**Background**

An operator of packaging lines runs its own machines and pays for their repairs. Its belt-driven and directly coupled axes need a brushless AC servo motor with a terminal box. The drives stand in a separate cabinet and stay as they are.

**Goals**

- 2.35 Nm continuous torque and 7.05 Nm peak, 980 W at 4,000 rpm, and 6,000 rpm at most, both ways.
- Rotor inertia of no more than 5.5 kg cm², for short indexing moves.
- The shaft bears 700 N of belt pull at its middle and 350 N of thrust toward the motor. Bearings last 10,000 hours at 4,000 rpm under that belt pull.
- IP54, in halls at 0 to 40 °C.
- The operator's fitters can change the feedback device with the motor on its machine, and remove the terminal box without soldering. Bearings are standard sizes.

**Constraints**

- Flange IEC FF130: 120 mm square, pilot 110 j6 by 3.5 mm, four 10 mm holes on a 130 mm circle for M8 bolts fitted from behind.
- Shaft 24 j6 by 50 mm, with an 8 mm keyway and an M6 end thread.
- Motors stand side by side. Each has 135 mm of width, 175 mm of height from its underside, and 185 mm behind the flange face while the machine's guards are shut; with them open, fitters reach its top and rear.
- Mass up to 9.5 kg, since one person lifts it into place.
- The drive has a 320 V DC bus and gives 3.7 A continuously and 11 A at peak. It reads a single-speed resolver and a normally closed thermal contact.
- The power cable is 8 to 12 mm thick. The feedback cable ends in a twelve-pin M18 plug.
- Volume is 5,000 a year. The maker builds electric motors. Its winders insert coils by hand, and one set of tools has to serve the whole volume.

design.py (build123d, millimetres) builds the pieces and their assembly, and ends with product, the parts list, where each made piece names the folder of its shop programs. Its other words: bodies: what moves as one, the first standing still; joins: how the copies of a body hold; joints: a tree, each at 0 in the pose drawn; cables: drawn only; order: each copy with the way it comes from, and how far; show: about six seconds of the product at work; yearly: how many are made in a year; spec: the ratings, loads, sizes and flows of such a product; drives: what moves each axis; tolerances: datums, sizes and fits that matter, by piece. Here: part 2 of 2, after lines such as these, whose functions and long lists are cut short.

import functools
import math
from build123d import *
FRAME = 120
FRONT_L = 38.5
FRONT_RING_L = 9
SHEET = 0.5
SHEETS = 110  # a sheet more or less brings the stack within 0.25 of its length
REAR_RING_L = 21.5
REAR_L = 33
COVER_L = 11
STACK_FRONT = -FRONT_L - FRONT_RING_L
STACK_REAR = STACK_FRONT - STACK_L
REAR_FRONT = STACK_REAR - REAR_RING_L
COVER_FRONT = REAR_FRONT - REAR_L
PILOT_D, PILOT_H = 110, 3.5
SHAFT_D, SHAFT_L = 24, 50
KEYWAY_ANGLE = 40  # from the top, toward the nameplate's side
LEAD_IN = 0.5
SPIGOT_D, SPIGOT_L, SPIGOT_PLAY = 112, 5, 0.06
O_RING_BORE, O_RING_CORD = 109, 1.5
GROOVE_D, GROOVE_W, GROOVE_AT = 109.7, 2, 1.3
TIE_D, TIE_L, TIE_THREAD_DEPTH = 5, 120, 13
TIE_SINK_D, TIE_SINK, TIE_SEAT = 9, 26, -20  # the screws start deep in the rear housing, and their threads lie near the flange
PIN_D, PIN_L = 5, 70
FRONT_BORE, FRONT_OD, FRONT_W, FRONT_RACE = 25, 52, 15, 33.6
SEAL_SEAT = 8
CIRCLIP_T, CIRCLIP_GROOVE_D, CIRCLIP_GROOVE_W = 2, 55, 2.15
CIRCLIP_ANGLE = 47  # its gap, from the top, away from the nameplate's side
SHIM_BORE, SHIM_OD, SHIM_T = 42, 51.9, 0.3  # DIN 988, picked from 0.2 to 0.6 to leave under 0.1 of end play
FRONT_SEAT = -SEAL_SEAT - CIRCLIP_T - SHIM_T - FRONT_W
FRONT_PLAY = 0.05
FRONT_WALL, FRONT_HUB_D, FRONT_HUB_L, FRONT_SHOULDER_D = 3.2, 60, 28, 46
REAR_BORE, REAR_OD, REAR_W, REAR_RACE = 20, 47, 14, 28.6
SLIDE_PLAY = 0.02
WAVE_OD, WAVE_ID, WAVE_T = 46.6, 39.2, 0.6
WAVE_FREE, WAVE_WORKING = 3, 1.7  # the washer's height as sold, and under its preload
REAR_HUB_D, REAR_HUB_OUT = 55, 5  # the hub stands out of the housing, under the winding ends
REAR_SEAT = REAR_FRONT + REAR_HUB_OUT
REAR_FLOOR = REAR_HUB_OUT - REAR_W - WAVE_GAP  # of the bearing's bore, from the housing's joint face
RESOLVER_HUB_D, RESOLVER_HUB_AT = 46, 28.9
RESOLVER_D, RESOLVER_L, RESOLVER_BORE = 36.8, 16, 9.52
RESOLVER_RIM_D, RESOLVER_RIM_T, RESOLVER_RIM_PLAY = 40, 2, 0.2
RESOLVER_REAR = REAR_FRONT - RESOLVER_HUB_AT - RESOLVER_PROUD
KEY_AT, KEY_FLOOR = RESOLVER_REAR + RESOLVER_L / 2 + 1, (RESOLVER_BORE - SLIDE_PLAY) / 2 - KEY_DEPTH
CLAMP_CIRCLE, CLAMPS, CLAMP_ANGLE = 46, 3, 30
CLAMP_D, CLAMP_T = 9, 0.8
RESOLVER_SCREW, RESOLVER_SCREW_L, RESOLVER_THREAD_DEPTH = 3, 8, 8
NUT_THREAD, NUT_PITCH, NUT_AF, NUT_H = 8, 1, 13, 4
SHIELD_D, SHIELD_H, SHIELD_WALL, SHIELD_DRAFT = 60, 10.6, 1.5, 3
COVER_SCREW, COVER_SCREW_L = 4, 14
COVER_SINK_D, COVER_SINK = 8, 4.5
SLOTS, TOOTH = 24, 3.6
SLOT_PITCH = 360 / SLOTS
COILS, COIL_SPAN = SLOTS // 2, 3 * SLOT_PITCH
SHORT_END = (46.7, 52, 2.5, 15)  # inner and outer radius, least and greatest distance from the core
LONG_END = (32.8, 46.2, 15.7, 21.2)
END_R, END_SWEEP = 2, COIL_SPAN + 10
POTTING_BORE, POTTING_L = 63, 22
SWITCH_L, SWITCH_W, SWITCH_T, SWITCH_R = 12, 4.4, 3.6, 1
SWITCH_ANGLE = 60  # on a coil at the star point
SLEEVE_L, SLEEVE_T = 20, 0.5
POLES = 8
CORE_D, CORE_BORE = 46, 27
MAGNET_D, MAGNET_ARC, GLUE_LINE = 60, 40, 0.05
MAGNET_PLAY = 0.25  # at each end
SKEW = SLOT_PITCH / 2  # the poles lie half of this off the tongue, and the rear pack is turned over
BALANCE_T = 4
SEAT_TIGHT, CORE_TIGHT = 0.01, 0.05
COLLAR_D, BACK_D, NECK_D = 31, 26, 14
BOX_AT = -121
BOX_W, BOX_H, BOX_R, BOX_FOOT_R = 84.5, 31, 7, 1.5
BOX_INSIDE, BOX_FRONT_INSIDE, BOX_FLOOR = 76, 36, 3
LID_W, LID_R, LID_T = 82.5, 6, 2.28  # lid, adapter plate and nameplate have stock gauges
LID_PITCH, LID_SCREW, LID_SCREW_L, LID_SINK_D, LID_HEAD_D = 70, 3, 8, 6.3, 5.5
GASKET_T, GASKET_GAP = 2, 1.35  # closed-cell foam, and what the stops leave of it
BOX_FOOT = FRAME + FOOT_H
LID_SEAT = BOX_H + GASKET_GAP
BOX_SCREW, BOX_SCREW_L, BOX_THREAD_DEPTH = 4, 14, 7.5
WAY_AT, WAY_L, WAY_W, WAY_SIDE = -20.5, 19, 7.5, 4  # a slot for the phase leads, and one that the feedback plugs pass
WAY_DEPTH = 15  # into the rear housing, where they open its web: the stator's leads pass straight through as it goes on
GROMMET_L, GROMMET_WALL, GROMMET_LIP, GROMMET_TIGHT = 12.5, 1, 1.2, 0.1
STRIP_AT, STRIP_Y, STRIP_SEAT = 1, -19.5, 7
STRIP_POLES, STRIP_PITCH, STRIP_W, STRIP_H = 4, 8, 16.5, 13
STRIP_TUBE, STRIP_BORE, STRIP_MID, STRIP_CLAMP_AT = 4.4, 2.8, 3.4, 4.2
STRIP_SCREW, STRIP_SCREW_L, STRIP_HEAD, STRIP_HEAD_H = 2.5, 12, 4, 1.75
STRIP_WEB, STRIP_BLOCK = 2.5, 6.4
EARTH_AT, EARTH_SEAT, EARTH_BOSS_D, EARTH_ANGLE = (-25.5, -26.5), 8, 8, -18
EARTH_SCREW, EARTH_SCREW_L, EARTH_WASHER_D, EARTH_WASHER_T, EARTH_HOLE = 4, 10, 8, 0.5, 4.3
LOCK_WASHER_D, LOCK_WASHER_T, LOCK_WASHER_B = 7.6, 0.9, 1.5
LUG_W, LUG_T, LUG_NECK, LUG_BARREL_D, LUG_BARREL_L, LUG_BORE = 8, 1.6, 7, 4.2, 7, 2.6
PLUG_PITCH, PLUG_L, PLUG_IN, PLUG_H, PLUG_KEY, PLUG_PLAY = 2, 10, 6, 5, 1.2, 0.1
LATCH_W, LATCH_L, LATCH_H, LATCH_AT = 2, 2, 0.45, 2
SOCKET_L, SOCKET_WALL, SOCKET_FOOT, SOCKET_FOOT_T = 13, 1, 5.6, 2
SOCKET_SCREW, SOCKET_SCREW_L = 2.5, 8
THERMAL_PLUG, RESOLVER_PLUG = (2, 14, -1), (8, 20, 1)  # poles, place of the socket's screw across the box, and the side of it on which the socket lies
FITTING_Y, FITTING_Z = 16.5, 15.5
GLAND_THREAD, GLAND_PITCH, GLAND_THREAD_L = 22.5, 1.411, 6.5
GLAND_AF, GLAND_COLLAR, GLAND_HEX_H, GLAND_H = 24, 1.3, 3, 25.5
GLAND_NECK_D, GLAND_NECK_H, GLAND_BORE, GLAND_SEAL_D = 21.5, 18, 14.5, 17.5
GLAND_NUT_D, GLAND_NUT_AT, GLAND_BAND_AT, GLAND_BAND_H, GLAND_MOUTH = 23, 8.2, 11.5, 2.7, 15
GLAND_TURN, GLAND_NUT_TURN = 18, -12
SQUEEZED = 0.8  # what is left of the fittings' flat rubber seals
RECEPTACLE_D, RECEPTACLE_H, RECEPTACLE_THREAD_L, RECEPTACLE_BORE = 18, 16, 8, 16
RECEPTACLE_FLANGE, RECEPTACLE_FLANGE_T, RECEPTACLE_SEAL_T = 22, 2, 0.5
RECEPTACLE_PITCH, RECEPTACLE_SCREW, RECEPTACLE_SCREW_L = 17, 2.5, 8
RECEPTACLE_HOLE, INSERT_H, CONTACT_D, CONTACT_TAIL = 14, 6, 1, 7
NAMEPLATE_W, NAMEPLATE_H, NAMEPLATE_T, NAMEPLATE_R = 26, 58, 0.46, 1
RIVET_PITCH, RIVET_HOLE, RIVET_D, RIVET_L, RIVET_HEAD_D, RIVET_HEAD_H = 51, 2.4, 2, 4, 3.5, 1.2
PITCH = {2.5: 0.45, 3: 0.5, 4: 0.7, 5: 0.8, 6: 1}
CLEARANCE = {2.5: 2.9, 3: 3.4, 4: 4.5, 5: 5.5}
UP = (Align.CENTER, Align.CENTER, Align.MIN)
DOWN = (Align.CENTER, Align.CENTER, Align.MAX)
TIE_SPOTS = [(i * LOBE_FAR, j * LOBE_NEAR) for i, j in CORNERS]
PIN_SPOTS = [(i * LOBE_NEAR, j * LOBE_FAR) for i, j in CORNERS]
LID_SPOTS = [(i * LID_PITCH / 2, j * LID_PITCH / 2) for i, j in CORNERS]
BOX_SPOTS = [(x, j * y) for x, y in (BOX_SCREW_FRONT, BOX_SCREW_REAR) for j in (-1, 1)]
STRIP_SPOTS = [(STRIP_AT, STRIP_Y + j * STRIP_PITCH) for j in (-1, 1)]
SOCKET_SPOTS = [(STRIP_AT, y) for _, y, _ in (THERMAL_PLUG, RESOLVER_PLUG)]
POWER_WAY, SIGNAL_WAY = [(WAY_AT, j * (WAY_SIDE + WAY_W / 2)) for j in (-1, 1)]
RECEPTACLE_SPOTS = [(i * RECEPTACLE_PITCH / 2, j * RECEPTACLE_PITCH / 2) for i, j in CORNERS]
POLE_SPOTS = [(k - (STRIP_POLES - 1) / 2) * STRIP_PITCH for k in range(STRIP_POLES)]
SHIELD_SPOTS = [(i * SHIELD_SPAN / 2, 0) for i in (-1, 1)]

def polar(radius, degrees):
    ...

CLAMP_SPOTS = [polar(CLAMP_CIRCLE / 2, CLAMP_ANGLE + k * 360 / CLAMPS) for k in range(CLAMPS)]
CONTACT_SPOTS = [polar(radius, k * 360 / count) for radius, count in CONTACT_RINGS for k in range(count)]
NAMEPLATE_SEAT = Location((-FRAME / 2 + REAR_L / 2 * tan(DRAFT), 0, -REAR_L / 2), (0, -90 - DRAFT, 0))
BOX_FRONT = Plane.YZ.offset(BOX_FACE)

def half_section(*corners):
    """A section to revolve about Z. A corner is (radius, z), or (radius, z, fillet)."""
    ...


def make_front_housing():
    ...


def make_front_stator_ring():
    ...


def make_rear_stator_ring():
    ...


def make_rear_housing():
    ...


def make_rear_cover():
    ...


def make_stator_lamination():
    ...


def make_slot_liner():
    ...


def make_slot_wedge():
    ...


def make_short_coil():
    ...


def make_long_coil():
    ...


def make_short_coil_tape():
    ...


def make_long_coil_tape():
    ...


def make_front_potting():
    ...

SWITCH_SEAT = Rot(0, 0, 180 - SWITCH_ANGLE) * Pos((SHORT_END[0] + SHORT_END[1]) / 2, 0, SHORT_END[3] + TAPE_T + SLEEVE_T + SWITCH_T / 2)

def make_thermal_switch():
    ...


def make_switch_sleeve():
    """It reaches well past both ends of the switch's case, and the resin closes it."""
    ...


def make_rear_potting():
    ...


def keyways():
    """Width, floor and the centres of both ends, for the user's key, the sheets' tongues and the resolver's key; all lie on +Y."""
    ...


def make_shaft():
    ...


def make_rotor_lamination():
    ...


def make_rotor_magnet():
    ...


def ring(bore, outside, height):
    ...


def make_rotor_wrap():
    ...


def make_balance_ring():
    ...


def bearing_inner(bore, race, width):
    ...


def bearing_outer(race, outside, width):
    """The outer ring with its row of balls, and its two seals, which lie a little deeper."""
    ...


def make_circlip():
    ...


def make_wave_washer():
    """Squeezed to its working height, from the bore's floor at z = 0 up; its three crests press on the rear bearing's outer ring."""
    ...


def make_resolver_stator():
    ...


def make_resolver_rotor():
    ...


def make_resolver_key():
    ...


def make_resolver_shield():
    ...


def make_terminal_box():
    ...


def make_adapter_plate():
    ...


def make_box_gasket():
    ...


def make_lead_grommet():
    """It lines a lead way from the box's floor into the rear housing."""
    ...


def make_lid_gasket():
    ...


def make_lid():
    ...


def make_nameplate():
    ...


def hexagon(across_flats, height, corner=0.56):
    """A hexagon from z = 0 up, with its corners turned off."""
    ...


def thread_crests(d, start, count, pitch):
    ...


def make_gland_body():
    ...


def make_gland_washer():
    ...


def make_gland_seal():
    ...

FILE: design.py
def make_gland_nut():
    with BuildPart() as nut:
        with Locations((0, 0, GLAND_BAND_AT)):
            add(hexagon(GLAND_AF, GLAND_BAND_H))
        revolve(half_section((0, GLAND_NUT_AT), (GLAND_NUT_D / 2, GLAND_NUT_AT), (GLAND_NUT_D / 2, GLAND_H - 3, 4), (GLAND_MOUTH / 2 + 1.5, GLAND_H, 1), (0, GLAND_H)), Axis.Z)
        revolve(half_section((0, GLAND_NUT_AT), (GLAND_NECK_D / 2, GLAND_NUT_AT), (GLAND_NECK_D / 2, GLAND_NECK_H + 1), (GLAND_SEAL_D / 2, GLAND_H - 3), (GLAND_MOUTH / 2, GLAND_H - 1),
                             (GLAND_MOUTH / 2, GLAND_H), (0, GLAND_H)), Axis.Z, mode=Mode.SUBTRACT)
    return nut.part


def receptacle_plate(start, thickness, bore):
    with BuildPart() as plate:
        with BuildSketch(Plane.XY.offset(start)):
            RectangleRounded(RECEPTACLE_FLANGE, RECEPTACLE_FLANGE, (RECEPTACLE_FLANGE - RECEPTACLE_PITCH) / 2)
            Circle(bore / 2, mode=Mode.SUBTRACT)
            with Locations(*RECEPTACLE_SPOTS):
                Circle(CLEARANCE[RECEPTACLE_SCREW] / 2, mode=Mode.SUBTRACT)
        extrude(amount=thickness)
    return plate.part


def make_receptacle_seal():
    return receptacle_plate(0, RECEPTACLE_SEAL_T / SQUEEZED, RECEPTACLE_HOLE)


def make_receptacle_flange():
    return receptacle_plate(RECEPTACLE_SEAL_T, RECEPTACLE_FLANGE_T, RECEPTACLE_HOLE - 0.5)


def make_receptacle_shell():
    foot, r = RECEPTACLE_SEAL_T + RECEPTACLE_FLANGE_T, RECEPTACLE_D / 2
    with BuildPart() as shell:
        revolve(half_section((RECEPTACLE_BORE / 2, foot), (r - 0.3, foot), (r - 0.3, RECEPTACLE_H - RECEPTACLE_THREAD_L - 0.3), *thread_crests(RECEPTACLE_D, RECEPTACLE_H - RECEPTACLE_THREAD_L, RECEPTACLE_THREAD_L - 1, 1),
                             (r, RECEPTACLE_H - 0.5), (r - 0.5, RECEPTACLE_H), (RECEPTACLE_BORE / 2, RECEPTACLE_H)), Axis.Z)
        with Locations((0, RECEPTACLE_BORE / 2, RECEPTACLE_H)):  # the keyway that clocks the plug
            Box(1.5, 0.6, RECEPTACLE_H - INSERT_H, align=DOWN, mode=Mode.SUBTRACT)
    return shell.part


def make_receptacle_insert():
    foot = RECEPTACLE_SEAL_T + RECEPTACLE_FLANGE_T
    with BuildPart() as insert:
        revolve(half_section((0, -3), (RECEPTACLE_HOLE / 2 - 0.25, -3), (RECEPTACLE_HOLE / 2 - 0.25, foot), (RECEPTACLE_BORE / 2, foot), (RECEPTACLE_BORE / 2, INSERT_H), (0, INSERT_H)), Axis.Z)
        with Locations(*CONTACT_SPOTS):
            Hole(CONTACT_D / 2)
    return insert.part


def make_receptacle_pins():
    with BuildPart() as pins:
        with Locations(*[(x, y, -CONTACT_TAIL) for x, y in CONTACT_SPOTS]):
            Cylinder(CONTACT_D / 2, CONTACT_TAIL + RECEPTACLE_H - 4, align=UP)
        chamfer(pins.edges().group_by(Axis.Z)[-1], 0.3)
    return pins.part


def make_strip_housing():
    top = STRIP_MID + STRIP_TUBE / 2
    with BuildPart() as housing:
        Box(STRIP_POLES * STRIP_PITCH - 3, STRIP_SCREW + 2.6, STRIP_WEB, align=UP)
        with GridLocations(STRIP_PITCH, 1, STRIP_POLES, 1):
            Box(STRIP_PITCH - 1, STRIP_W, STRIP_BLOCK, align=UP)
            with GridLocations(1, 2 * STRIP_CLAMP_AT, 1, 2):
                Cylinder(STRIP_HEAD / 2 + 1.05, STRIP_H, align=UP)
        with GridLocations(STRIP_PITCH, 1, STRIP_POLES - 1, 1):
            Hole(STRIP_SCREW / 2 + 0.1)
        with GridLocations(STRIP_PITCH, 1, STRIP_POLES, 1):
            with Locations((0, 0, STRIP_MID)):
                Cylinder(STRIP_TUBE / 2, STRIP_W, rotation=(90, 0, 0), mode=Mode.SUBTRACT)
            with Locations((0, -STRIP_CLAMP_AT, STRIP_H), (0, STRIP_CLAMP_AT, STRIP_H)):
                CounterBoreHole(STRIP_SCREW / 2 + 0.2, STRIP_HEAD / 2 + 0.25, STRIP_H - top - 1, STRIP_H - STRIP_MID)
    return housing.part


def make_strip_tubes():
    with BuildPart() as tubes:
        with GridLocations(STRIP_PITCH, 1, STRIP_POLES, 1):
            with Locations(Location((0, 0, STRIP_MID), (90, 0, 0))):
                Cylinder(STRIP_TUBE / 2, STRIP_W - 4)
                Cylinder(STRIP_BORE / 2, STRIP_W, mode=Mode.SUBTRACT)
            with Locations((0, -STRIP_CLAMP_AT, STRIP_MID), (0, STRIP_CLAMP_AT, STRIP_MID)):
                Cylinder(STRIP_SCREW / 2, STRIP_H, align=UP, mode=Mode.SUBTRACT)
    return tubes.part


def make_strip_clamps():
    tip, head = STRIP_MID + STRIP_BORE / 2, STRIP_H - 1.5
    with BuildPart() as screws:
        with GridLocations(STRIP_PITCH, 2 * STRIP_CLAMP_AT, STRIP_POLES, 2):
            with Locations((0, 0, head)):
                Cylinder(STRIP_SCREW / 2, head - tip, align=DOWN)
                Cylinder(STRIP_HEAD / 2, STRIP_HEAD_H, align=DOWN)
                Box(STRIP_HEAD + 1, 0.8, 1.8, mode=Mode.SUBTRACT)
    return screws.part


def plug_section(poles, more=0):
    """Two rows of contacts, seen along the wires; one corner is cut off as a key."""
    with BuildSketch(Plane.YZ) as section:
        Rectangle((poles / 2 + 1) * PLUG_PITCH + 2 * more, PLUG_H + 2 * more)
        chamfer(section.vertices().group_by(Axis.Y)[0].sort_by(Axis.X)[0], PLUG_KEY)
    return section.sketch


def socket_half_width(poles):
    return (poles / 2 + 1) * PLUG_PITCH / 2 + PLUG_PLAY + SOCKET_WALL


def lead_plug(poles):
    """It goes in along +X, and x = 0 is the mouth of its socket."""
    with BuildPart() as plug:
        extrude(Pos(PLUG_IN - PLUG_L) * plug_section(poles), PLUG_L)
        chamfer(plug.faces().sort_by(Axis.X)[-1].edges(), 0.4)
        with BuildSketch(Plane.XZ):
            Polygon((LATCH_AT, PLUG_H / 2), (LATCH_AT + LATCH_L, PLUG_H / 2), (LATCH_AT, PLUG_H / 2 + LATCH_H), align=None)
        extrude(amount=LATCH_W / 2, both=True)
    return plug.part


def lead_socket(poles, side):
    """Its mouth lies at x = 0, and it stands on that side of its foot."""
    half, high = socket_half_width(poles), PLUG_H + 2 * (PLUG_PLAY + SOCKET_WALL)
    with BuildPart() as socket_body:
        Box(SOCKET_L, 2 * half, high, align=(Align.MIN, Align.CENTER, Align.CENTER))
        with Locations((SOCKET_L / 2, -side * (half + SOCKET_FOOT / 2), -high / 2)):
            Box(SOCKET_FOOT + 2, SOCKET_FOOT, SOCKET_FOOT_T, align=UP)
            Hole(SOCKET_SCREW / 2 + 0.1)
        extrude(plug_section(poles, PLUG_PLAY), PLUG_IN, mode=Mode.SUBTRACT)
        with Locations((LATCH_AT + LATCH_L / 2, 0, 0)):
            Box(LATCH_L + 2 * PLUG_PLAY, LATCH_W + 2 * PLUG_PLAY, high, align=UP, mode=Mode.SUBTRACT)
    return socket_body.part


def make_earth_lug():
    with BuildPart() as lug:
        with BuildSketch():
            Circle(LUG_W / 2)
            Rectangle(LUG_W / 2 + 0.1, LUG_W, align=(Align.MIN, Align.CENTER))
            Circle(EARTH_HOLE / 2, mode=Mode.SUBTRACT)
        extrude(amount=LUG_T)
        for x, wide, high, r in ((LUG_W / 2, LUG_W, LUG_T, 0.2 * LUG_T), (LUG_NECK, LUG_BARREL_D, LUG_BARREL_D, LUG_BARREL_D / 2 - 0.02)):
            with BuildSketch(Plane.YZ.offset(x)):
                RectangleRounded(wide, high, r, align=(Align.CENTER, Align.MIN))
        loft()
        with Locations(Location((LUG_NECK, 0, LUG_BARREL_D / 2), (0, 90, 0))):
            add(ring(LUG_BORE, LUG_BARREL_D, LUG_BARREL_L))
    return lug.part


# ---------------------------------------------------------------- fasteners

def shank(d, length):
    return half_section((0, 0), (d / 2, 0), (d / 2, 0.12 * d - length), (0.38 * d, -length), (0, -length))


def cap_screw(d, length):
    head, key = {2.5: (4.5, 2), 4: (7, 3), 5: (8.5, 4)}[d]
    with BuildPart() as screw:
        Cylinder(head / 2, d, align=UP)
        chamfer(screw.edges().group_by(Axis.Z)[-1], 0.1 * d)
        revolve(shank(d, length), Axis.Z)
        with BuildSketch(Plane.XY.offset(d)):
            RegularPolygon(key / 2, 6, major_radius=False)
        extrude(amount=-0.55 * d, mode=Mode.SUBTRACT)
    return screw.part


def cross_recess(d):
    with BuildPart() as recess:
        for angle in (0, 90):
            Box(d, 0.22 * d, 0.55 * d, rotation=(0, 0, angle), align=DOWN)
        Cone(0.15 * d, 0.52 * d, 0.55 * d, align=DOWN, mode=Mode.INTERSECT)
    return recess.part


def pan_screw(d, length):
    head, high = {2.5: (5, 2.1), 3: (5.6, 2.4), 4: (8, 3.1)}[d]
    with BuildPart() as screw:
        Cylinder(head / 2, high, align=UP)
        fillet(screw.edges().group_by(Axis.Z)[-1], 0.55 * high)
        revolve(shank(d, length), Axis.Z)
        with Locations((0, 0, high)):
            add(cross_recess(d), mode=Mode.SUBTRACT)
    return screw.part


def make_lid_screw():
    r, high = LID_HEAD_D / 2, (LID_SINK_D - LID_SCREW) / 2
    with BuildPart() as screw:
        revolve(half_section((0, 0), (r, 0), (r, r - LID_SINK_D / 2), (LID_SCREW / 2, -high), (0, -high)), Axis.Z)
        revolve(shank(LID_SCREW, LID_SCREW_L), Axis.Z)
        add(cross_recess(LID_SCREW), mode=Mode.SUBTRACT)
    return screw.part


def make_resolver_nut():
    with BuildPart() as nut:
        add(hexagon(NUT_AF, NUT_H, 0.577))
        Hole(NUT_THREAD / 2)
    return nut.part


def make_earth_lock_washer():
    with BuildPart() as washer:
        add(ring(LOCK_WASHER_D - 2 * LOCK_WASHER_B, LOCK_WASHER_D, LOCK_WASHER_T))
        with Locations(Location((LOCK_WASHER_D / 2, 0, LOCK_WASHER_T / 2), (30, 0, 0))):
            Box(LOCK_WASHER_D / 2, 0.28, 4 * LOCK_WASHER_T, mode=Mode.SUBTRACT)
    return washer.part


def make_stack_pin():
    with BuildPart() as pin:
        Cylinder(PIN_D / 2, PIN_L)
        chamfer(pin.edges().filter_by(GeomType.CIRCLE), LEAD_IN)
        Hole(PIN_D / 2 - 1)
        Box(PIN_D, 0.6, PIN_L, align=(Align.MIN, Align.CENTER, Align.CENTER), mode=Mode.SUBTRACT)
    return pin.part


def make_nameplate_rivet():
    with BuildPart() as rivet:
        with BuildSketch(Plane.XZ):
            with BuildLine():
                TangentArc((0, RIVET_HEAD_H), (RIVET_HEAD_D / 2, 0), tangent=(1, 0))
                Polyline((RIVET_HEAD_D / 2, 0), (0, 0), (0, RIVET_HEAD_H))
            make_face()
        revolve(axis=Axis.Z)
        revolve(shank(RIVET_D + 0.04, RIVET_L), Axis.Z)
    return rivet.part


def make_o_ring():
    with BuildPart() as seal:
        Torus((O_RING_BORE + O_RING_CORD) / 2, O_RING_CORD / 2)
    return seal.part


# ---------------------------------------------------------------- places

MOTOR = Plane(origin=(0, 0, FRAME / 2), x_dir=(0, 1, 0), z_dir=(1, 0, 0)).location
BOX = Location((BOX_AT, 0, BOX_FOOT))
GLAND = BOX * BOX_FRONT.location * Pos(-FITTING_Y, FITTING_Z)
RECEPTACLE = BOX * BOX_FRONT.location * Pos(FITTING_Y, FITTING_Z)
STRIP = BOX * Location((STRIP_AT, STRIP_Y, STRIP_SEAT), (0, 0, 90))
EARTH = BOX * Location((*EARTH_AT, EARTH_SEAT), (0, 0, EARTH_ANGLE))
NAMEPLATE = MOTOR * Pos(0, 0, REAR_FRONT) * NAMEPLATE_SEAT
STACK_MID = (STACK_FRONT + STACK_REAR) / 2
GROOVE_MID = GROOVE_AT + GROOVE_W / 2


def at(z, spot=(0, 0), turn=0):
    """A place on the motor's axis, or beside it, facing the shaft end."""
    return MOTOR * Location((*spot, z), (0, 0, turn))


def back(z, spot=(0, 0)):
    """The same, facing the rear."""
    return at(z, spot) * Rot(0, 180, 0)


def on_rotor(z, turn=0):
    return at(z, turn=KEYWAY_ANGLE + turn)


def socket_mouth(poles, y, side):
    return BOX * Pos(STRIP_AT - SOCKET_L / 2, y + side * (socket_half_width(poles) + SOCKET_FOOT / 2), STRIP_SEAT + SOCKET_WALL + PLUG_PLAY + PLUG_H / 2)


THERMAL_SOCKET, RESOLVER_SOCKET = socket_mouth(*THERMAL_PLUG), socket_mouth(*RESOLVER_PLUG)
SWITCH = back(STACK_REAR) * SWITCH_SEAT
COIL_ENDS = at(STACK_FRONT), at(STACK_REAR) * Rot(180, 0, 0)
MAGNET_SPOTS = [(z + MAGNET_PLAY, k * 360 / POLES + way * SKEW / 2) for z, way in ((STACK_MID, 1), (STACK_REAR, -1)) for k in range(POLES)]


if __name__ == "__main__":
    stator_lamination, rotor_lamination, magnet = make_stator_lamination(), make_rotor_lamination(), make_rotor_magnet()
    liner, wedge, short_coil, long_coil = make_slot_liner(), make_slot_wedge(), make_short_coil(), make_long_coil()
    short_tape, long_tape, grommet = make_short_coil_tape(), make_long_coil_tape(), make_lead_grommet()
    balance_ring, o_ring, stack_pin = make_balance_ring(), make_o_ring(), make_stack_pin()
    tie_screw, cover_screw, box_screw = cap_screw(TIE_D, TIE_L), cap_screw(COVER_SCREW, COVER_SCREW_L), cap_screw(BOX_SCREW, BOX_SCREW_L)
    resolver_screw, strip_screw = pan_screw(RESOLVER_SCREW, RESOLVER_SCREW_L), pan_screw(STRIP_SCREW, STRIP_SCREW_L)
    receptacle_screw, lid_screw, rivet = cap_screw(RECEPTACLE_SCREW, RECEPTACLE_SCREW_L), make_lid_screw(), make_nameplate_rivet()
    clamp, box_gasket, socket_screw = ring(RESOLVER_SCREW + 0.2, CLAMP_D, CLAMP_T), make_box_gasket(), cap_screw(SOCKET_SCREW, SOCKET_SCREW_L)
    foam_sink, seal_sink = (GASKET_T - GASKET_GAP) / 2, (1 - SQUEEZED) / 2
    assembly = Compound(children=[
        at(0) * make_front_housing(),  # Front housing-1
        at(STACK_FRONT) * make_front_stator_ring(),  # Front stator ring-1
        *[at(STACK_REAR + k * SHEET) * stator_lamination for k in range(SHEETS)],  # Stator lamination
        back(STACK_REAR) * make_rear_stator_ring(),  # Rear stator ring-1
        at(REAR_FRONT) * make_rear_housing(),  # Rear housing-1
        at(COVER_FRONT) * make_rear_cover(),  # Rear cover-1
        *[at(STACK_MID, spot) * stack_pin for spot in PIN_SPOTS[::2]],  # Stack pin
        *[at(z) * o_ring for z in (GROOVE_MID - FRONT_L, REAR_FRONT - GROOVE_MID, COVER_FRONT + GROOVE_MID)],  # Housing O-ring
        *[back(COVER_FRONT + TIE_SINK, spot) * tie_screw for spot in TIE_SPOTS],  # Tie screw, thread lock
        *[back(COVER_FRONT - COVER_L + COVER_SINK, spot) * cover_screw for spot in PIN_SPOTS],  # Cover screw, thread lock
        *[at(STACK_MID, turn=(k + 0.5) * SLOT_PITCH) * liner for k in range(SLOTS)],  # Slot liner
        *[at(STACK_MID, turn=(k + 0.5) * SLOT_PITCH) * wedge for k in range(SLOTS)],  # Slot wedge
        *[at(STACK_MID, turn=k * 360 / COILS) * short_coil for k in range(0, COILS, 2)],  # Short stator coil
        *[at(STACK_MID, turn=k * 360 / COILS) * long_coil for k in range(1, COILS, 2)],  # Long stator coil
        *[end * Rot(0, 0, way * k * 360 / COILS) * short_tape for end, way in zip(COIL_ENDS, (1, -1)) for k in range(0, COILS, 2)],  # Short coil tape
        *[end * Rot(0, 0, way * k * 360 / COILS) * long_tape for end, way in zip(COIL_ENDS, (1, -1)) for k in range(1, COILS, 2)],  # Long coil tape
        at(STACK_FRONT) * make_front_potting(),  # Front potting-1
        back(STACK_REAR) * make_rear_potting(),  # Rear potting-1
        SWITCH * make_thermal_switch(),  # Thermal switch-1
        SWITCH * make_switch_sleeve(),  # Switch sleeve-1
        on_rotor(0) * make_shaft(),  # Shaft-1
        *[on_rotor(STACK_FRONT - (k + (k < SHEETS / 2)) * SHEET) * Rot(0, 180 * (k >= SHEETS / 2), 0) * rotor_lamination for k in range(SHEETS)],  # Rotor lamination
        *[on_rotor(*spot) * magnet for spot in MAGNET_SPOTS],  # Rotor magnet
        at(STACK_REAR) * make_rotor_wrap(),  # Rotor wrap-1
        *[at(z) * balance_ring for z in (STACK_FRONT, STACK_REAR - BALANCE_T)],  # Balance ring
        at(FRONT_SEAT) * bearing_inner(FRONT_BORE, FRONT_RACE, FRONT_W),  # Front bearing inner ring-1
        at(FRONT_SEAT) * bearing_outer(FRONT_RACE, FRONT_OD, FRONT_W),  # Front bearing outer ring-1
        at(FRONT_SEAT + FRONT_W) * ring(SHIM_BORE, SHIM_OD, SHIM_T),  # Bearing shim-1
        at(-SEAL_SEAT - CIRCLIP_T, turn=180 - CIRCLIP_ANGLE) * make_circlip(),  # Bearing circlip-1
        back(REAR_SEAT) * bearing_inner(REAR_BORE, REAR_RACE, REAR_W),  # Rear bearing inner ring-1
        back(REAR_SEAT) * bearing_outer(REAR_RACE, REAR_OD, REAR_W),  # Rear bearing outer ring-1
        at(REAR_FRONT + REAR_FLOOR) * make_wave_washer(),  # Wave washer-1
        at(RESOLVER_REAR) * make_resolver_stator(),  # Resolver stator-1
        on_rotor(RESOLVER_REAR) * make_resolver_rotor(),  # Resolver rotor-1
        on_rotor(KEY_AT) * Plane.ZX.offset(KEY_FLOOR).location * make_resolver_key(),  # Resolver key-1
        back(RESOLVER_REAR) * make_resolver_nut(),  # Resolver nut, thread lock-1
        *[back(RESOLVER_REAR, spot) * clamp for spot in CLAMP_SPOTS],  # Resolver clamp washer
        *[back(RESOLVER_REAR - CLAMP_T, spot) * resolver_screw for spot in CLAMP_SPOTS],  # Resolver screw, thread lock
        back(REAR_FRONT - RESOLVER_HUB_AT) * make_resolver_shield(),  # Resolver shield-1
        *[back(REAR_FRONT - RESOLVER_HUB_AT - SHIELD_WALL, spot) * resolver_screw for spot in SHIELD_SPOTS],  # Shield screw, thread lock
        Pos(BOX_AT, 0, FRAME + GASKET_GAP) * make_adapter_plate(),  # Adapter plate-1
        *[Pos(BOX_AT, 0, z - foam_sink) * box_gasket for z in (FRAME, BOX_FOOT - GASKET_GAP)],  # Box gasket
        BOX * make_terminal_box(),  # Terminal box-1
        *[BOX * Pos(*spot, BOX_FLOOR) * box_screw for spot in BOX_SPOTS],  # Box screw, thread lock
        *[BOX * Pos(*way, BOX_FLOOR) * grommet for way in (POWER_WAY, SIGNAL_WAY)],  # Lead grommet
        BOX * Pos(0, 0, BOX_H - foam_sink) * make_lid_gasket(),  # Lid gasket-1
        BOX * Pos(0, 0, LID_SEAT) * make_lid(),  # Lid-1
        *[BOX * Pos(*spot, LID_SEAT + LID_T) * lid_screw for spot in LID_SPOTS],  # Lid screw
        STRIP * make_strip_housing(),  # Terminal strip housing-1
        STRIP * make_strip_tubes(),  # Terminal strip tubes-1
        STRIP * make_strip_clamps(),  # Terminal strip screws-1
        *[BOX * Pos(*spot, STRIP_SEAT + STRIP_BLOCK) * strip_screw for spot in STRIP_SPOTS],  # Strip screw, thread lock
        RESOLVER_SOCKET * lead_socket(*RESOLVER_PLUG[::2]),  # Resolver socket-1
        RESOLVER_SOCKET * lead_plug(RESOLVER_PLUG[0]),  # Resolver plug-1
        THERMAL_SOCKET * lead_socket(*THERMAL_PLUG[::2]),  # Thermal socket-1
        THERMAL_SOCKET * lead_plug(THERMAL_PLUG[0]),  # Thermal plug-1
        *[BOX * Pos(*spot, STRIP_SEAT + SOCKET_FOOT_T) * socket_screw for spot in SOCKET_SPOTS],  # Socket screw
        EARTH * make_earth_lug(),  # Earth terminal-1
        EARTH * Pos(0, 0, LUG_T) * ring(EARTH_HOLE, EARTH_WASHER_D, EARTH_WASHER_T),  # Earth washer-1
        EARTH * Pos(0, 0, LUG_T + EARTH_WASHER_T) * make_earth_lock_washer(),  # Earth lock washer-1
        EARTH * Pos(0, 0, LUG_T + EARTH_WASHER_T + LOCK_WASHER_T) * pan_screw(EARTH_SCREW, EARTH_SCREW_L),  # Earth screw-1
        GLAND * Rot(0, 0, GLAND_TURN) * make_gland_body(),  # Cable gland body-1
        GLAND * Pos(0, 0, -seal_sink * GLAND_COLLAR / SQUEEZED) * make_gland_washer(),  # Cable gland washer-1
        GLAND * make_gland_seal(),  # Cable gland seal-1
        GLAND * Rot(0, 0, GLAND_NUT_TURN) * make_gland_nut(),  # Cable gland nut-1
        RECEPTACLE * Pos(0, 0, -seal_sink * RECEPTACLE_SEAL_T / SQUEEZED) * make_receptacle_seal(),  # Receptacle seal-1
        RECEPTACLE * make_receptacle_flange(),  # Receptacle flange-1
        RECEPTACLE * make_receptacle_shell(),  # Receptacle shell-1
        RECEPTACLE * make_receptacle_insert(),  # Receptacle insert-1
        RECEPTACLE * make_receptacle_pins(),  # Receptacle pins-1
        *[RECEPTACLE * Pos(*spot, RECEPTACLE_SEAL_T + RECEPTACLE_FLANGE_T) * receptacle_screw for spot in RECEPTACLE_SPOTS],  # Receptacle screw, thread lock
        NAMEPLATE * make_nameplate(),  # Nameplate-1
        *[NAMEPLATE * Pos(0, j * RIVET_PITCH / 2, NAMEPLATE_T) * rivet for j in (-1, 1)],  # Nameplate rivet
    ])


# ---------------------------------------------------------------- product

def copies(name, count):
    return [f"{name}-{k + 1}" for k in range(count)]


def thread(male, d, pitch, start, end, spot=(0, 0)):
    return {"male": male, "d": d, "pitch": pitch, "from": [*spot, start], "to": [*spot, end]}


def strip_threads(male, top):
    spots = [(x, j * STRIP_CLAMP_AT) for x in POLE_SPOTS for j in (-1, 1)]
    return [thread(male, STRIP_SCREW, PITCH[STRIP_SCREW], STRIP_MID + STRIP_BORE / 2, top, spot) for spot in spots]


def made(folder, material, finish, **more):
    return {"folder": folder, "material": material, "finish": finish, **more}


def bought(name, material, finish, grams, **more):
    return {"bought": name, "material": material, "finish": finish, "grams": grams, **more}


BLACK = "#2b2b2c paint"
CAST, STEEL_SHEET, ALU_SHEET = "aluminium A380", "electrical steel M400-50A", "aluminium 5052-H32"
SLOT_PAPER = "aramid paper"  # calendered, 220 C; the insulation system is class H
WIRE = "enamelled copper winding wire 0.85 mm, 200 C, 67 turns"
EPOXY = "filled epoxy potting resin, class H"
RESOLVER = "frameless resolver size 15, single speed, 5 V 6 kHz"
TAPE = "aramid paper tape 0.13 x 12, class H, half lapped"
STRIP_NAME = "terminal strip, 4 poles, 2.5 mm2, 450 V, 24 A"
GLAND_NAME = "brass cable gland PG16, cable 8 to 12 mm, IP68"
RECEPTACLE_NAME = "flange receptacle M18 x 1, 12 pins, keyed, 60 V, 3 A, IP67"

pieces = {
    "Front housing": made("front_housing", CAST, BLACK, inside="aluminium"),  # the flange face and the pilot stay bare too
    "Front stator ring": made("front_stator_ring", CAST, BLACK),
    "Stator lamination": made("stator_lamination", STEEL_SHEET, BLACK),  # only the rim of the welded stack is painted
    "Rear stator ring": made("rear_stator_ring", CAST, BLACK),
    "Rear housing": made("rear_housing", CAST, BLACK),
    "Rear cover": made("rear_cover", CAST, "#d8d5d0 paint"),
    "Slot liner": made("slot_liner", SLOT_PAPER, "#e8dfc4 plastic"),
    "Slot wedge": made("slot_wedge", SLOT_PAPER, "#e8dfc4 plastic"),
    "Shaft": made("shaft", "steel C45", "bright steel"),
    "Rotor lamination": made("rotor_lamination", STEEL_SHEET, "steel"),
    "Balance ring": made("balance_ring", "aluminium 6061-T6", "aluminium"),
    "Resolver shield": made("resolver_shield", "PA6-GF30", "black plastic"),

    "Terminal box": made("terminal_box", CAST, BLACK),
    "Adapter plate": made("adapter_plate", ALU_SHEET, BLACK),
    "Lid": made("lid", ALU_SHEET, BLACK),
    "Box gasket": made("box_gasket", "foam", "black rubber"),  # box and lid gaskets are closed-cell EPDM
    "Lid gasket": made("lid_gasket", "foam", "black rubber"),
    "Lead grommet": made("lead_grommet", "rubber NBR", "black rubber"),
    "Nameplate": made("nameplate", ALU_SHEET, "aluminium"),
    # Wire, resin and tape are bought by weight, and become coils, potting and wrap in place; a coil is drawn as its bundle's envelope
    "Short stator coil": bought(WIRE, "copper", "copper", 86),
    "Long stator coil": bought(WIRE, "copper", "copper", 86),
    "Short coil tape": bought(TAPE, "aramid paper", "#e8dfc4 plastic", 0.5),
    "Long coil tape": bought(TAPE, "aramid paper", "#e8dfc4 plastic", 0.5),
    "Front potting": bought(EPOXY, "epoxy resin", "#7a4a22 plastic", 115),  # one vacuum fill makes both ends, and runs through the slots
    "Rear potting": bought(EPOXY, "epoxy resin", "#7a4a22 plastic", 136),
    "Thermal switch": bought("bimetal thermal switch for windings, 155 C, opens when hot, 2.5 A", "steel", "white plastic", 1.5),
    "Switch sleeve": bought("silicone glass sleeving 4 x 0.5, 7 kV, class H", "glass fibre", "#b5442c plastic", 0.25),
    "Rotor magnet": bought("ferrite arc magnet Y40, 0.45 T, 350 kA/m, ground, R30 x R23 x 27, 40 degrees", "ferrite", "dark grey", 17),  # magnetised on the rotor, north and south in turn
    "Rotor wrap": bought("glass banding tape in epoxy, 0.2 x 20, two layers", "glass fibre", "#c9b77a plastic", 8),
    "Front bearing inner ring": {"bought": "BEARING 6205", "finish": "bright steel"},  # both bearings are 2RS C3; balls and seals count with the outer rings
    "Front bearing outer ring": {"bought": "BEARING 6205", "finish": "blackened steel"},
    "Rear bearing inner ring": {"bought": "BEARING 6204", "finish": "bright steel"},
    "Rear bearing outer ring": {"bought": "BEARING 6204", "finish": "blackened steel"},
    "Bearing shim": bought("shim ring 42 x 52 x 0.3, steel, DIN 988", "steel strip, cold rolled", "blackened steel", 1.7),
    "Bearing circlip": bought("bore circlip DIN 472 52 x 2, groove 55 x 2.15", "spring steel", "blackened spring steel", 8.8),
    "Wave washer": bought(f"wave spring washer for bearing 6204, 46.6 x 39.2 x 0.6, free height {WAVE_FREE}, 90 N at {WAVE_WORKING}", "spring steel", "bright steel", 2.3, flexible=True),
    "Resolver stator": bought(RESOLVER, "steel, copper", "steel", 60),
    "Resolver rotor": bought(RESOLVER, "steel, copper", "copper", 22),
    "Resolver key": bought("parallel key DIN6885 A 3 x 3 x 10, steel C45", "steel C45", "bright steel", 0.66),
    "Resolver nut, thread lock": {"bought": "ISO4035 M8x1"},
    "Resolver clamp washer": bought("large washer ISO7093 M3, 9 x 0.8, zinc steel", "mild steel", "zinc steel", 0.35),
    "Resolver screw, thread lock": {"bought": "ISO7045 M3x8"},
    "Shield screw, thread lock": {"bought": "ISO7045 M3x8"},
    "Stack pin": bought("slotted spring pin ISO 8752 5 x 70, heavy duty", "spring steel", "oiled spring steel", 6.6),
    "Housing O-ring": {"bought": "ORING 109x1.5"},
    "Tie screw, thread lock": {"bought": "ISO4762 M5x120"},
    "Cover screw, thread lock": {"bought": "ISO4762 M4x14"},
    "Box screw, thread lock": {"bought": "ISO4762 M4x14"},
    "Lid screw": bought("countersunk cross-recess screw ISO 7046 M3 x 8, with locking patch", "mild steel", BLACK, 0.6, threads=[thread(True, LID_SCREW, PITCH[LID_SCREW], (LID_SCREW - LID_SINK_D) / 2, -LID_SCREW_L)]),
    "Terminal strip housing": bought(STRIP_NAME, "pa6", "white plastic", 3.5),
    "Terminal strip tubes": bought(STRIP_NAME, "brass", "brass", 3.8, threads=strip_threads(False, STRIP_MID + STRIP_TUBE / 2)),
    "Terminal strip screws": bought(STRIP_NAME, "zinc steel", "zinc steel", 1.5, threads=strip_threads(True, STRIP_H - 1.5 - STRIP_HEAD_H)),
    "Strip screw, thread lock": {"bought": "ISO7045 M2.5x12"},
    "Resolver socket": bought("keyed wire-to-wire socket with screw foot, 2 mm pitch, 8 poles, 250 V, 2 A, 125 C", "pa6", "black plastic", 1.2),
    "Resolver plug": bought("keyed crimp plug with latch, 2 mm pitch, 8 poles, 250 V, 2 A, 125 C", "pa6", "white plastic", 0.6),
    "Thermal socket": bought("keyed wire-to-wire socket with screw foot, 2 mm pitch, 2 poles, 250 V, 2 A, 125 C", "pa6", "black plastic", 0.6),
    "Thermal plug": bought("keyed crimp plug with latch, 2 mm pitch, 2 poles, 250 V, 2 A, 125 C", "pa6", "white plastic", 0.25),
    "Socket screw": {"bought": "ISO4762 M2.5x8"},
    "Earth terminal": bought("bare ring terminal 2.5 mm2, M4", "copper, tinned", "tin", 1.2),
    "Earth washer": bought("small washer ISO 7092 M4, 8 x 0.5, zinc steel", "mild steel", "zinc steel", 0.14),
    "Earth lock washer": bought("spring lock washer M4, DIN 127 B, 4.1 x 7.6 x 0.9", "zinc steel", "zinc steel", 0.19),
    "Earth screw": {"bought": "ISO7045 M4x10"},
    "Cable gland body": bought(GLAND_NAME, "brass", "nickel-plated", 33, threads=[thread(True, GLAND_THREAD, GLAND_PITCH, 0, -GLAND_THREAD_L)]),
    "Cable gland washer": bought(GLAND_NAME, "rubber", "black rubber", 0.2),
    "Cable gland seal": bought(GLAND_NAME, "rubber", "dark grey rubber", 2),
    "Cable gland nut": bought(GLAND_NAME, "brass", "nickel-plated", 13),
    "Receptacle seal": bought(RECEPTACLE_NAME, "rubber", "black rubber", 0.2),
    "Receptacle flange": bought(RECEPTACLE_NAME, "zinc", BLACK, 4),
    "Receptacle shell": bought(RECEPTACLE_NAME, "brass", "nickel-plated", 5),
    "Receptacle insert": bought(RECEPTACLE_NAME, "pa6", "black plastic", 2),
    "Receptacle pins": bought(RECEPTACLE_NAME, "brass", "gold", 1.7),
    "Receptacle screw, thread lock": {"bought": "ISO4762 M2.5x8", "finish": BLACK},
    "Nameplate rivet": bought("grooved pin 2 x 4, round head, steel, ISO 8746", "mild steel", "zinc steel", 0.15),
}

stator_sheets, rotor_sheets, magnets = copies("Stator lamination", SHEETS), copies("Rotor lamination", SHEETS), copies("Rotor magnet", 2 * POLES)
short_coils, long_coils = copies("Short stator coil", COILS // 2), copies("Long stator coil", COILS // 2)
coils = [name for pair in zip(short_coils, long_coils) for name in pair]
liners, wedges, pins = copies("Slot liner", SLOTS), copies("Slot wedge", SLOTS), copies("Stack pin", 2)
short_tapes, long_tapes = copies("Short coil tape", COILS), copies("Long coil tape", COILS)
front_tapes, rear_tapes = [short_tapes[half] + long_tapes[half] for half in (slice(COILS // 2), slice(COILS // 2, COILS))]
coil_wedges = [[wedges[(2 * k + side) % SLOTS] for side in (-2, 1)] for k in range(COILS)]
packs = {"front pack": rotor_sheets[:SHEETS // 2], "rear pack": rotor_sheets[SHEETS // 2:]}
rotor = ["Shaft-1", "Resolver key-1", *rotor_sheets, *magnets, "Rotor wrap-1", *copies("Balance ring", 2), "Front bearing inner ring-1", "Rear bearing inner ring-1", "Resolver rotor-1", "Resolver nut, thread lock-1"]

joins = [
    *[[a, b, "weld"] for a, b in zip(stator_sheets, stator_sheets[1:])],  # laser seams along the four corner reliefs, flush under the paint
    *[[pin, held, "press"] for pin in pins for held in ("Front stator ring-1", "Rear stator ring-1", stator_sheets[SHEETS // 2])],  # a pin grips every sheet
    # The potting also seals each ring to the stack
    *[[part, "Front potting-1", "glue"] for part in (*liners, *front_tapes, "Front stator ring-1", stator_sheets[-1])],
    *[[part, "Rear potting-1", "glue"] for part in (*liners, *rear_tapes, "Thermal switch-1", "Switch sleeve-1", "Rear stator ring-1", stator_sheets[0])],
    *[[wedge, bundle, "glue"] for bundle, pair in zip(coils, coil_wedges) for wedge in pair],  # by the resin in the slots
    *[[tape, bundle, "glue"] for tapes in (front_tapes, rear_tapes) for tape, bundle in zip(tapes, short_coils + long_coils)],
    *[[a, b, "weld"] for sheets in packs.values() for a, b in zip(sheets, sheets[1:])],  # laser seams along the tips of four tabs
    # The front inner ring goes on with retaining compound: it then holds over 8 kN of thrust, and 1.4 kN by its fit alone
    *[[part, "Shaft-1", "press"] for part in (*rotor_sheets, *copies("Balance ring", 2), "Front bearing inner ring-1", "Rear bearing inner ring-1")],
    *[[magnet, rotor_sheets[SHEETS // 4 + (k // POLES) * SHEETS // 2], "glue"] for k, magnet in enumerate(magnets)],  # a magnet is glued to all the sheets under it
    *[[magnet, "Rotor wrap-1", "glue"] for magnet in magnets],
    ["Bearing circlip-1", "Front housing-1", "snap"],  # set into its groove with pliers
    *[[grommet, "Terminal box-1", "snap"] for grommet in copies("Lead grommet", 2)],
    *[[f"{name} plug-1", f"{name} socket-1", "snap"] for name in ("Resolver", "Thermal")],
    *[[rivet, "Rear housing-1", "press"] for rivet in copies("Nameplate rivet", 2)],
]

AHEAD, BEHIND, ABOVE, ASIDE = [1, 0, 0], [-1, 0, 0], [0, 0, 1], [0, -1, 0]


def put(names, way=None, travel=0):
    names = [names] if isinstance(names, str) else names
    return {"put": names, "from": way, "travel": travel} if way else {"put": names}


def in_place(names, how):
    return {"put": names, "in_place": how}


def tier(first, bundles, tapes):
    """Six coils are wound on a former and drawn in through the slots' openings, then wedged, and taped at both ends."""
    return [in_place(bundles, "wound"), put([wedge for pair in coil_wedges[first::2] for wedge in pair], AHEAD, 80), in_place(tapes, "wound")]


order = [
    {"group": "switch", "steps": [put("Switch sleeve-1"), put("Thermal switch-1", [0, *polar(1, SWITCH_ANGLE + 90)], SLEEVE_L)]},
    {"group": "stator", "steps": [
        put(stator_sheets[0]), *[put(sheet, AHEAD, 5) for sheet in stator_sheets[1:]],
        put(pins, AHEAD, 70), put("Front stator ring-1", AHEAD, 15), put("Rear stator ring-1", BEHIND, 15),
        put(liners, AHEAD, 80), *tier(0, short_coils, short_tapes), *tier(1, long_coils, long_tapes),
        put("@switch", BEHIND, 20), in_place(["Front potting-1", "Rear potting-1"], "poured"),
        # The stator now goes on a mandrel in its bore, and both spigots and joint faces are turned
        put("Housing O-ring-1", AHEAD, 10), put("Housing O-ring-2", BEHIND, 10)]},
    # Each pack is stacked on a keyed arbor and welded, then warmed and pressed onto the shaft
    *[{"group": name, "steps": [put(sheets[0]), *[put(sheet, BEHIND, 5) for sheet in sheets[1:]]]} for name, sheets in packs.items()],
    {"group": "rotor", "steps": [
        put("Shaft-1"), put("Balance ring-1", BEHIND, 120), put("@front pack", BEHIND, 120), put("@rear pack", BEHIND, 90), put("Balance ring-2", BEHIND, 65),
        *[put(magnet, [0, *polar(1, KEYWAY_ANGLE + angle)], 15) for magnet, (_, angle) in zip(magnets, MAGNET_SPOTS)], in_place(["Rotor wrap-1"], "wound"),
        put(["Rear bearing inner ring-1", "Rear bearing outer ring-1"], BEHIND, 45), put("Resolver key-1", [0, *polar(1, KEYWAY_ANGLE + 90)], 10)]},
    {"group": "box", "steps": [
        put("Terminal box-1"), put(["Terminal strip housing-1", "Terminal strip tubes-1", "Terminal strip screws-1"], ABOVE, 30), put(copies("Strip screw, thread lock", 2), ABOVE, 35),
        put("Earth terminal-1", ABOVE, 30), put("Earth washer-1", ABOVE, 30), put("Earth lock washer-1", ABOVE, 30), put("Earth screw-1", ABOVE, 35),
        # The receptacle is wired and sleeved on the bench; once it is in the wall, its leads' crimp contacts click into the sockets
        put([f"Receptacle {part}-1" for part in ("seal", "flange", "shell", "insert", "pins")], AHEAD, 15), put(copies("Receptacle screw, thread lock", 4), AHEAD, 25),
        put(["Resolver socket-1", "Thermal socket-1"], ABOVE, 30), put(copies("Socket screw", 2), ABOVE, 35),
        put([f"Cable gland {part}-1" for part in ("body", "washer", "seal", "nut")], AHEAD, 15)]},
    {"group": "rear end", "steps": [put("Rear housing-1"), put("Wave washer-1", AHEAD, 25)]},  # grease holds the washer on the floor of its bore
    put("Front housing-1"),
    put(["Front bearing inner ring-1", "Front bearing outer ring-1"], AHEAD, 35), put("Bearing shim-1", AHEAD, 20), put("Bearing circlip-1", AHEAD, 20),
    put("@rotor", BEHIND, 95), put("@stator", BEHIND, 140),  # a tube backs the front inner ring while the shaft is pressed in
    put("@rear end", BEHIND, 50), put(copies("Tie screw, thread lock", 4), BEHIND, 135),
    put(["Resolver rotor-1", "Resolver stator-1"], BEHIND, 25), put("Resolver nut, thread lock-1", BEHIND, 10),
    put("Box gasket-1", ABOVE, 10), put("Adapter plate-1", ABOVE, 10), put("Box gasket-2", ABOVE, 10), put("@box", ABOVE, 15),
    put(copies("Box screw, thread lock", 4), ABOVE, 50), put(copies("Lead grommet", 2), ABOVE, 45),
    {"put": ["Resolver plug-1", "Thermal plug-1"], "path": [[-PLUG_IN - 2, 0, 0], [0, 0, 30]]},
    # Phasing: 3 A of direct current from U to V and W pulls the rotor to its zero; the resolver's stator is turned until its sine is nil, and clamped
    put(copies("Resolver clamp washer", CLAMPS), BEHIND, 10), put(copies("Resolver screw, thread lock", CLAMPS), BEHIND, 15),
    put("Resolver shield-1", BEHIND, 15), put(copies("Shield screw, thread lock", 2), BEHIND, 20),
    {"group": "cover", "steps": [put("Rear cover-1"), put("Housing O-ring-3", AHEAD, 10)]},
    put("@cover", BEHIND, 20), put(copies("Cover screw, thread lock", 4), BEHIND, 25),
    put("Lid gasket-1", ABOVE, 10), put("Lid-1", ABOVE, 10), put(copies("Lid screw", 4), ABOVE, 15),
    put("Nameplate-1", ASIDE, 10), put(copies("Nameplate rivet", 2), ASIDE, 10),
]


def on_axis(radius, angle, station, way):
    """A point of a lead inside the motor."""
    y, z = polar(radius, angle)
    return ["frame", [station, y, FRAME / 2 + z], way]


def in_box(x, y, z, way):
    return ["frame", [BOX_AT + x, y, BOX_FOOT + z], way]


def on_piece(place, point, way):
    return ["frame", list((place * Pos(*point)).position), way]


def coil_end(k, angle, way):
    """Where a wire leaves the rear end turn of coil k, under its tape."""
    _, outer, _, far = LONG_END if k % 2 else SHORT_END
    return on_axis(outer - END_R, angle, STACK_REAR - far + END_R, way)


def round_at(angle):
    return [0, *polar(1, angle + 90)]


def lead(d, colour, *through):
    return {"d": d, "finish": f"{colour} plastic", "through": list(through)}


def link(first, second, start, end, radius, height):
    """A sleeved wire from coil to coil, laced to the rear winding end and buried in its resin."""
    angles = [start + (end - start) * part for part in ((0.25, 0.5, 0.75) if end - start > 45 else (0.5,))]
    laced = [on_axis(radius, angle, STACK_REAR - height, round_at(angle)) for angle in angles]
    return lead(1.2, "yellow", coil_end(first, start, round_at(start)), *laced, coil_end(second, end, round_at(end)))


def into_strip(pole):
    return [in_box(STRIP_AT - x, STRIP_Y + POLE_SPOTS[pole], STRIP_SEAT + STRIP_MID, AHEAD) for x in (STRIP_W / 2, STRIP_CLAMP_AT)]


def up_the_way(x, y):
    return [["frame", [BOX_AT + x, y, BOX_FOOT + BOX_FLOOR - GROMMET_L], ABOVE], in_box(x, y, BOX_FLOOR + GROMMET_LIP, ABOVE)]


def phase_lead(k, angle, pole, colour):
    """From coil k straight back into the slot in the web, up its grommet, and forward into the strip."""
    x, y = WAY_AT + 4 * (pole - 2), POWER_WAY[1]
    turn = ["frame", [BOX_AT + x + 7, y, FRAME - WAY_DEPTH + pole + 1], BEHIND]
    return lead(2, colour, coil_end(k, angle, BEHIND), turn, *up_the_way(x, y), *into_strip(pole))


def contact(mouth, poles, k, x):
    """Contact k of a plug and its socket, at that distance from the socket's mouth."""
    return on_piece(mouth, (x, (k // 2 - (poles / 2 - 1) / 2) * PLUG_PITCH, (k % 2 - 0.5) * PLUG_PITCH), AHEAD)


def thermal_lead(k):
    along, side = round_at(SWITCH_ANGLE), 1.5 * (k - 0.5)
    return lead(1.3, "white", *[on_piece(SWITCH, (side, -length / 2, 0), along) for length in (SWITCH_L, SLEEVE_L)],
                ["frame", [REAR_FRONT - 6, SIGNAL_WAY[1] + side, FRAME - 10], BEHIND], *up_the_way(WAY_AT + 4, SIGNAL_WAY[1] + side),
                contact(THERMAL_SOCKET, THERMAL_PLUG[0], k, PLUG_IN - PLUG_L))


def resolver_pair(k, colour):
    y, bend = 2 * (k - 1), 5
    return lead(1.6, colour, ["frame", [RESOLVER_REAR, y, FRAME / 2 + 14], BEHIND], ["frame", [RESOLVER_REAR - bend, y, FRAME / 2 + 14 + bend], ABOVE],
                ["frame", [RESOLVER_REAR - bend, y, FRAME / 2 + SHIELD_D / 2 + 1], ABOVE], *up_the_way(WAY_AT - 2 - 2 * k, SIGNAL_WAY[1]),
                contact(RESOLVER_SOCKET, RESOLVER_PLUG[0], 2 * k + 1, PLUG_IN - PLUG_L))


def to_receptacle(mouth, poles, k, pin, colour):
    return lead(0.9, colour, contact(mouth, poles, k, SOCKET_L), on_piece(RECEPTACLE, (*CONTACT_SPOTS[pin - 1], -CONTACT_TAIL), AHEAD))


# The drive stands in a cabinet of its own, holds the fuses and the current limit, and makes the emergency stop by cutting the phases.
# The user's power and feedback cables are not fitted. All leads inside are rated for 180 C.
# Phases U, V, W: from the drive's 320 V DC bus, 3.7 A and 11 A at peak; by the gland to poles 2 to 4 of the strip (24 A), then by 1 mm2 leads to the star of coils.
# Winding: 44 V per 1,000 rpm, 0.73 N m per A, 4.1 ohm and 15 mH between leads.
# Earth: by the gland to pole 1, then by a 2.5 mm2 lead to the earth screw, on bare metal; the box's bare feet and stops carry it on to the body and the lid.
# The adapter plate lies between foam, and is kept from the leads by their insulation and the grommets.
# Feedback has its own slot, grommet and side of the partition, and is tested at 3 kV against the phases.
# Resolver: 5 V 6 kHz 50 mA from the drive on pins 3 and 4 of the receptacle; sine and cosine go back on pins 5 to 8; by three twisted, screened pairs and the eight-pole plug; screens on pin 9.
# Thermal switch: in the drive's 24 V 10 mA trip loop, on pins 1 and 2; by two double-insulated leads and the two-pole plug.
COIL_PITCH, TAIL_ANGLE = 360 / COILS, 16
LINK_RADII, LINK_H = (48, 50, 52), POTTING_L - 1.5  # one track for each phase, over the short coils
STAR, STAR_H = (366, 382, 398), POTTING_L - 5
cables = [
    phase_lead(5, 134, 1, "black"), phase_lead(4, 104, 2, "red"), phase_lead(3, 96, 3, "blue"),
    *[link(k, k + 3, k * COIL_PITCH + TAIL_ANGLE, (k + 3) * COIL_PITCH - TAIL_ANGLE, LINK_RADII[k % 3], LINK_H) for k in range(3, COILS)],
    *[link(COILS + k, COILS + k + 1, STAR[k], STAR[k + 1], LINK_RADII[1], STAR_H) for k in range(2)],
    lead(2.5, "green", on_piece(EARTH, (LUG_NECK + LUG_BARREL_L / 2, 0, LUG_BARREL_D / 2), [*polar(1, EARTH_ANGLE), 0]), *into_strip(0)),
    *[thermal_lead(k) for k in range(2)],
    *[resolver_pair(k, colour) for k, colour in enumerate(("grey", "red", "blue"))],
    *[to_receptacle(THERMAL_SOCKET, THERMAL_PLUG[0], k, k + 1, "white") for k in range(2)],
    *[to_receptacle(RESOLVER_SOCKET, RESOLVER_PLUG[0], k, k + 3, colour) for k, colour in enumerate(("orange", "grey", "red", "black", "yellow", "blue", "brown"))],
]


def round_fit(radius, z, size, **more):
    return {"at": [radius, 0, z], "size": size, **more}


def face_at(radius, z, place):
    return {"at": [radius, 0, z], "place": place}


def drawing(face, register, *fits):
    """The piece seats on the face at that radius and z, and is centred by the register."""
    return {"general": "ISO 2768-mK", "datums": [[face[0], 0, face[1]], register["at"]], "features": [register, *fits]}


def spigot_fit(z, size, **more):
    return round_fit((SPIGOT_D - SPIGOT_PLAY) / 2, z + GROOVE_AT / 2, size, **more)


def ring_drawing(length):
    """Gauged on the finished stator: each spigot runs true to the bore within 0.03, and the joint faces are 85.5 apart within 0.04."""
    pin_holes = [{"at": [x, y, length / 2], "position": 0.1} for x, y in PIN_SPOTS]
    return drawing((JOINT_R, 0), spigot_fit(length, "js6", position=0.03), face_at(JOINT_R, length, 0.02), *pin_holes)


def keyway_fit(width, floor, front, _, band):
    return [{"at": [0, floor + 0.5, front + width / 2], "size": band}, {"at": [0, floor, front], "place": 0.1}]


# The close lengths from the front bearing's shoulder backward set the wave washer's preload, and keep the resolver's halves in line.
SEAT_BAND = [-0.002, 0.007]  # m5 on the bearings' bores
KEYWAY_BANDS = [-0.021, 0.015], [-0.02, 0.02], [-0.009, 0.016]  # 8 P9, the tongues' way, 3 N9
JOINT_R, RUNS_TRUE = (SPIGOT_D + FRAME) / 4 + 0.5, {"position": 0.025, "ra": 0.8}
tolerances = {
    "Front housing": drawing((JOINT_R, 0), round_fit(PILOT_D / 2, PILOT_H / 2, [-0.009, 0.013]),  # j6
                             round_fit(FRONT_OD / 2, FRONT_SEAT + FRONT_W / 2, "H7", **RUNS_TRUE), round_fit(SPIGOT_D / 2, SPIGOT_L / 2 - FRONT_L, "H7", position=0.04),
                             round_fit(CIRCLIP_GROOVE_D / 2, -SEAL_SEAT - CIRCLIP_T / 2, "H12"), face_at((FRONT_OD + CIRCLIP_GROOVE_D) / 4, -SEAL_SEAT, 0.05),
                             face_at((FRONT_OD + FRONT_SHOULDER_D) / 4, FRONT_SEAT - FRONT_PLAY, 0.03), face_at(JOINT_R, -FRONT_L, 0.03)),
    "Front stator ring": ring_drawing(FRONT_RING_L),
    "Rear stator ring": ring_drawing(REAR_RING_L),
    "Rear housing": drawing((JOINT_R, 0), round_fit(SPIGOT_D / 2, -SPIGOT_L / 2, "H7"), round_fit((REAR_OD + SLIDE_PLAY) / 2, REAR_HUB_OUT - REAR_W / 2, "js6", **RUNS_TRUE),
                            round_fit((RESOLVER_D + SLIDE_PLAY) / 2, RESOLVER_L / 2 - RESOLVER_HUB_AT, "H7", position=0.025), round_fit(SPIGOT_D / 2, SPIGOT_L / 2 - REAR_L, "H8"),
                            face_at((WAVE_OD + WAVE_ID) / 4, REAR_FLOOR, 0.04), face_at(RESOLVER_RIM_D / 2 - LEAD_IN, RESOLVER_REAR + RESOLVER_RIM_T - REAR_FRONT, 0.04)),
    "Rear cover": drawing((JOINT_R, 0), spigot_fit(0, "js7")),
    "Shaft": drawing((COLLAR_D / 2 - 1.5, FRONT_SEAT), round_fit((FRONT_BORE + SEAT_TIGHT) / 2, FRONT_SEAT / 2, SEAT_BAND, ra=0.4), round_fit((REAR_BORE + SEAT_TIGHT) / 2, REAR_SEAT - REAR_W / 2, SEAT_BAND, position=0.015, ra=0.4),
                     round_fit(SHAFT_D / 2, SHAFT_L / 2, [-0.004, 0.009], **RUNS_TRUE),  # j6
                     round_fit((CORE_BORE + CORE_TIGHT) / 2, STACK_MID, "js8", position=0.04),  # before it is knurled
                     round_fit((RESOLVER_BORE - SLIDE_PLAY) / 2, KEY_AT, "js6", position=0.015, ra=0.4),
                     face_at((BACK_D + REAR_BORE) / 4, REAR_SEAT, 0.04), face_at((NECK_D + RESOLVER_BORE) / 4, RESOLVER_REAR + RESOLVER_L, 0.04),
                     *[fit for way, band in zip(keyways(), KEYWAY_BANDS) for fit in keyway_fit(*way, band)]),
    "Balance ring": drawing(((MAGNET_D + CORE_BORE) / 4, 0), round_fit(CORE_BORE / 2, BALANCE_T / 2, "H7")),
}

product = {
    "name": "Brushless AC servo motor, 120 mm frame",
    "yearly": 5000,
    "pieces": pieces,
    "bodies": {"frame": ["Front housing-1"], "rotor": rotor},
    "joins": joins,
    "joints": [{"name": "shaft", "type": "hinge", "on": "frame", "moves": "rotor", "at": [0, 0, FRAME / 2], "axis": [1, 0, 0]}],
    "drives": [{"joint": "shaft", "by": ["Long stator coil-1", "Rotor magnet-1"], "rated": 2.35, "peak": 7.05, "speed": 36000, "brake": False}],  # 4,000 rpm rated, 6,000 with a weakened field
    "cables": cables,
    "order": order,
    "tolerances": tolerances,
    "show": [{"move": {"shaft": 90}, "seconds": 0.7}, {"move": {"shaft": 180}, "seconds": 0.7}, {"move": {"shaft": -180}, "seconds": 1.2},
             {"move": {"shaft": 1260}, "seconds": 2.4, "steady": True}, {"move": {"shaft": 1440}, "seconds": 1}],
    "spec": {"grams": 8600, "size": [SHAFT_L + COVER_L - COVER_FRONT, FRAME, BOX_FOOT + LID_SEAT + LID_T], "volts": 320, "watts": 980, "ip": 54, "rpm": 6000,
             "mates": [["Front housing-1", "PCD 130"], ["Shaft-1", "M6"]],
             "loads": [{"joint": "shaft", "newton_metres": 7.05}, {"on": "Shaft-1", "newtons": 700, "way": [0, 0, -1], "at": [SHAFT_L / 2, 0, FRAME / 2]},
                       {"on": "Shaft-1", "newtons": 350, "way": BEHIND, "at": [SHAFT_L, 0, FRAME / 2]}]},
}
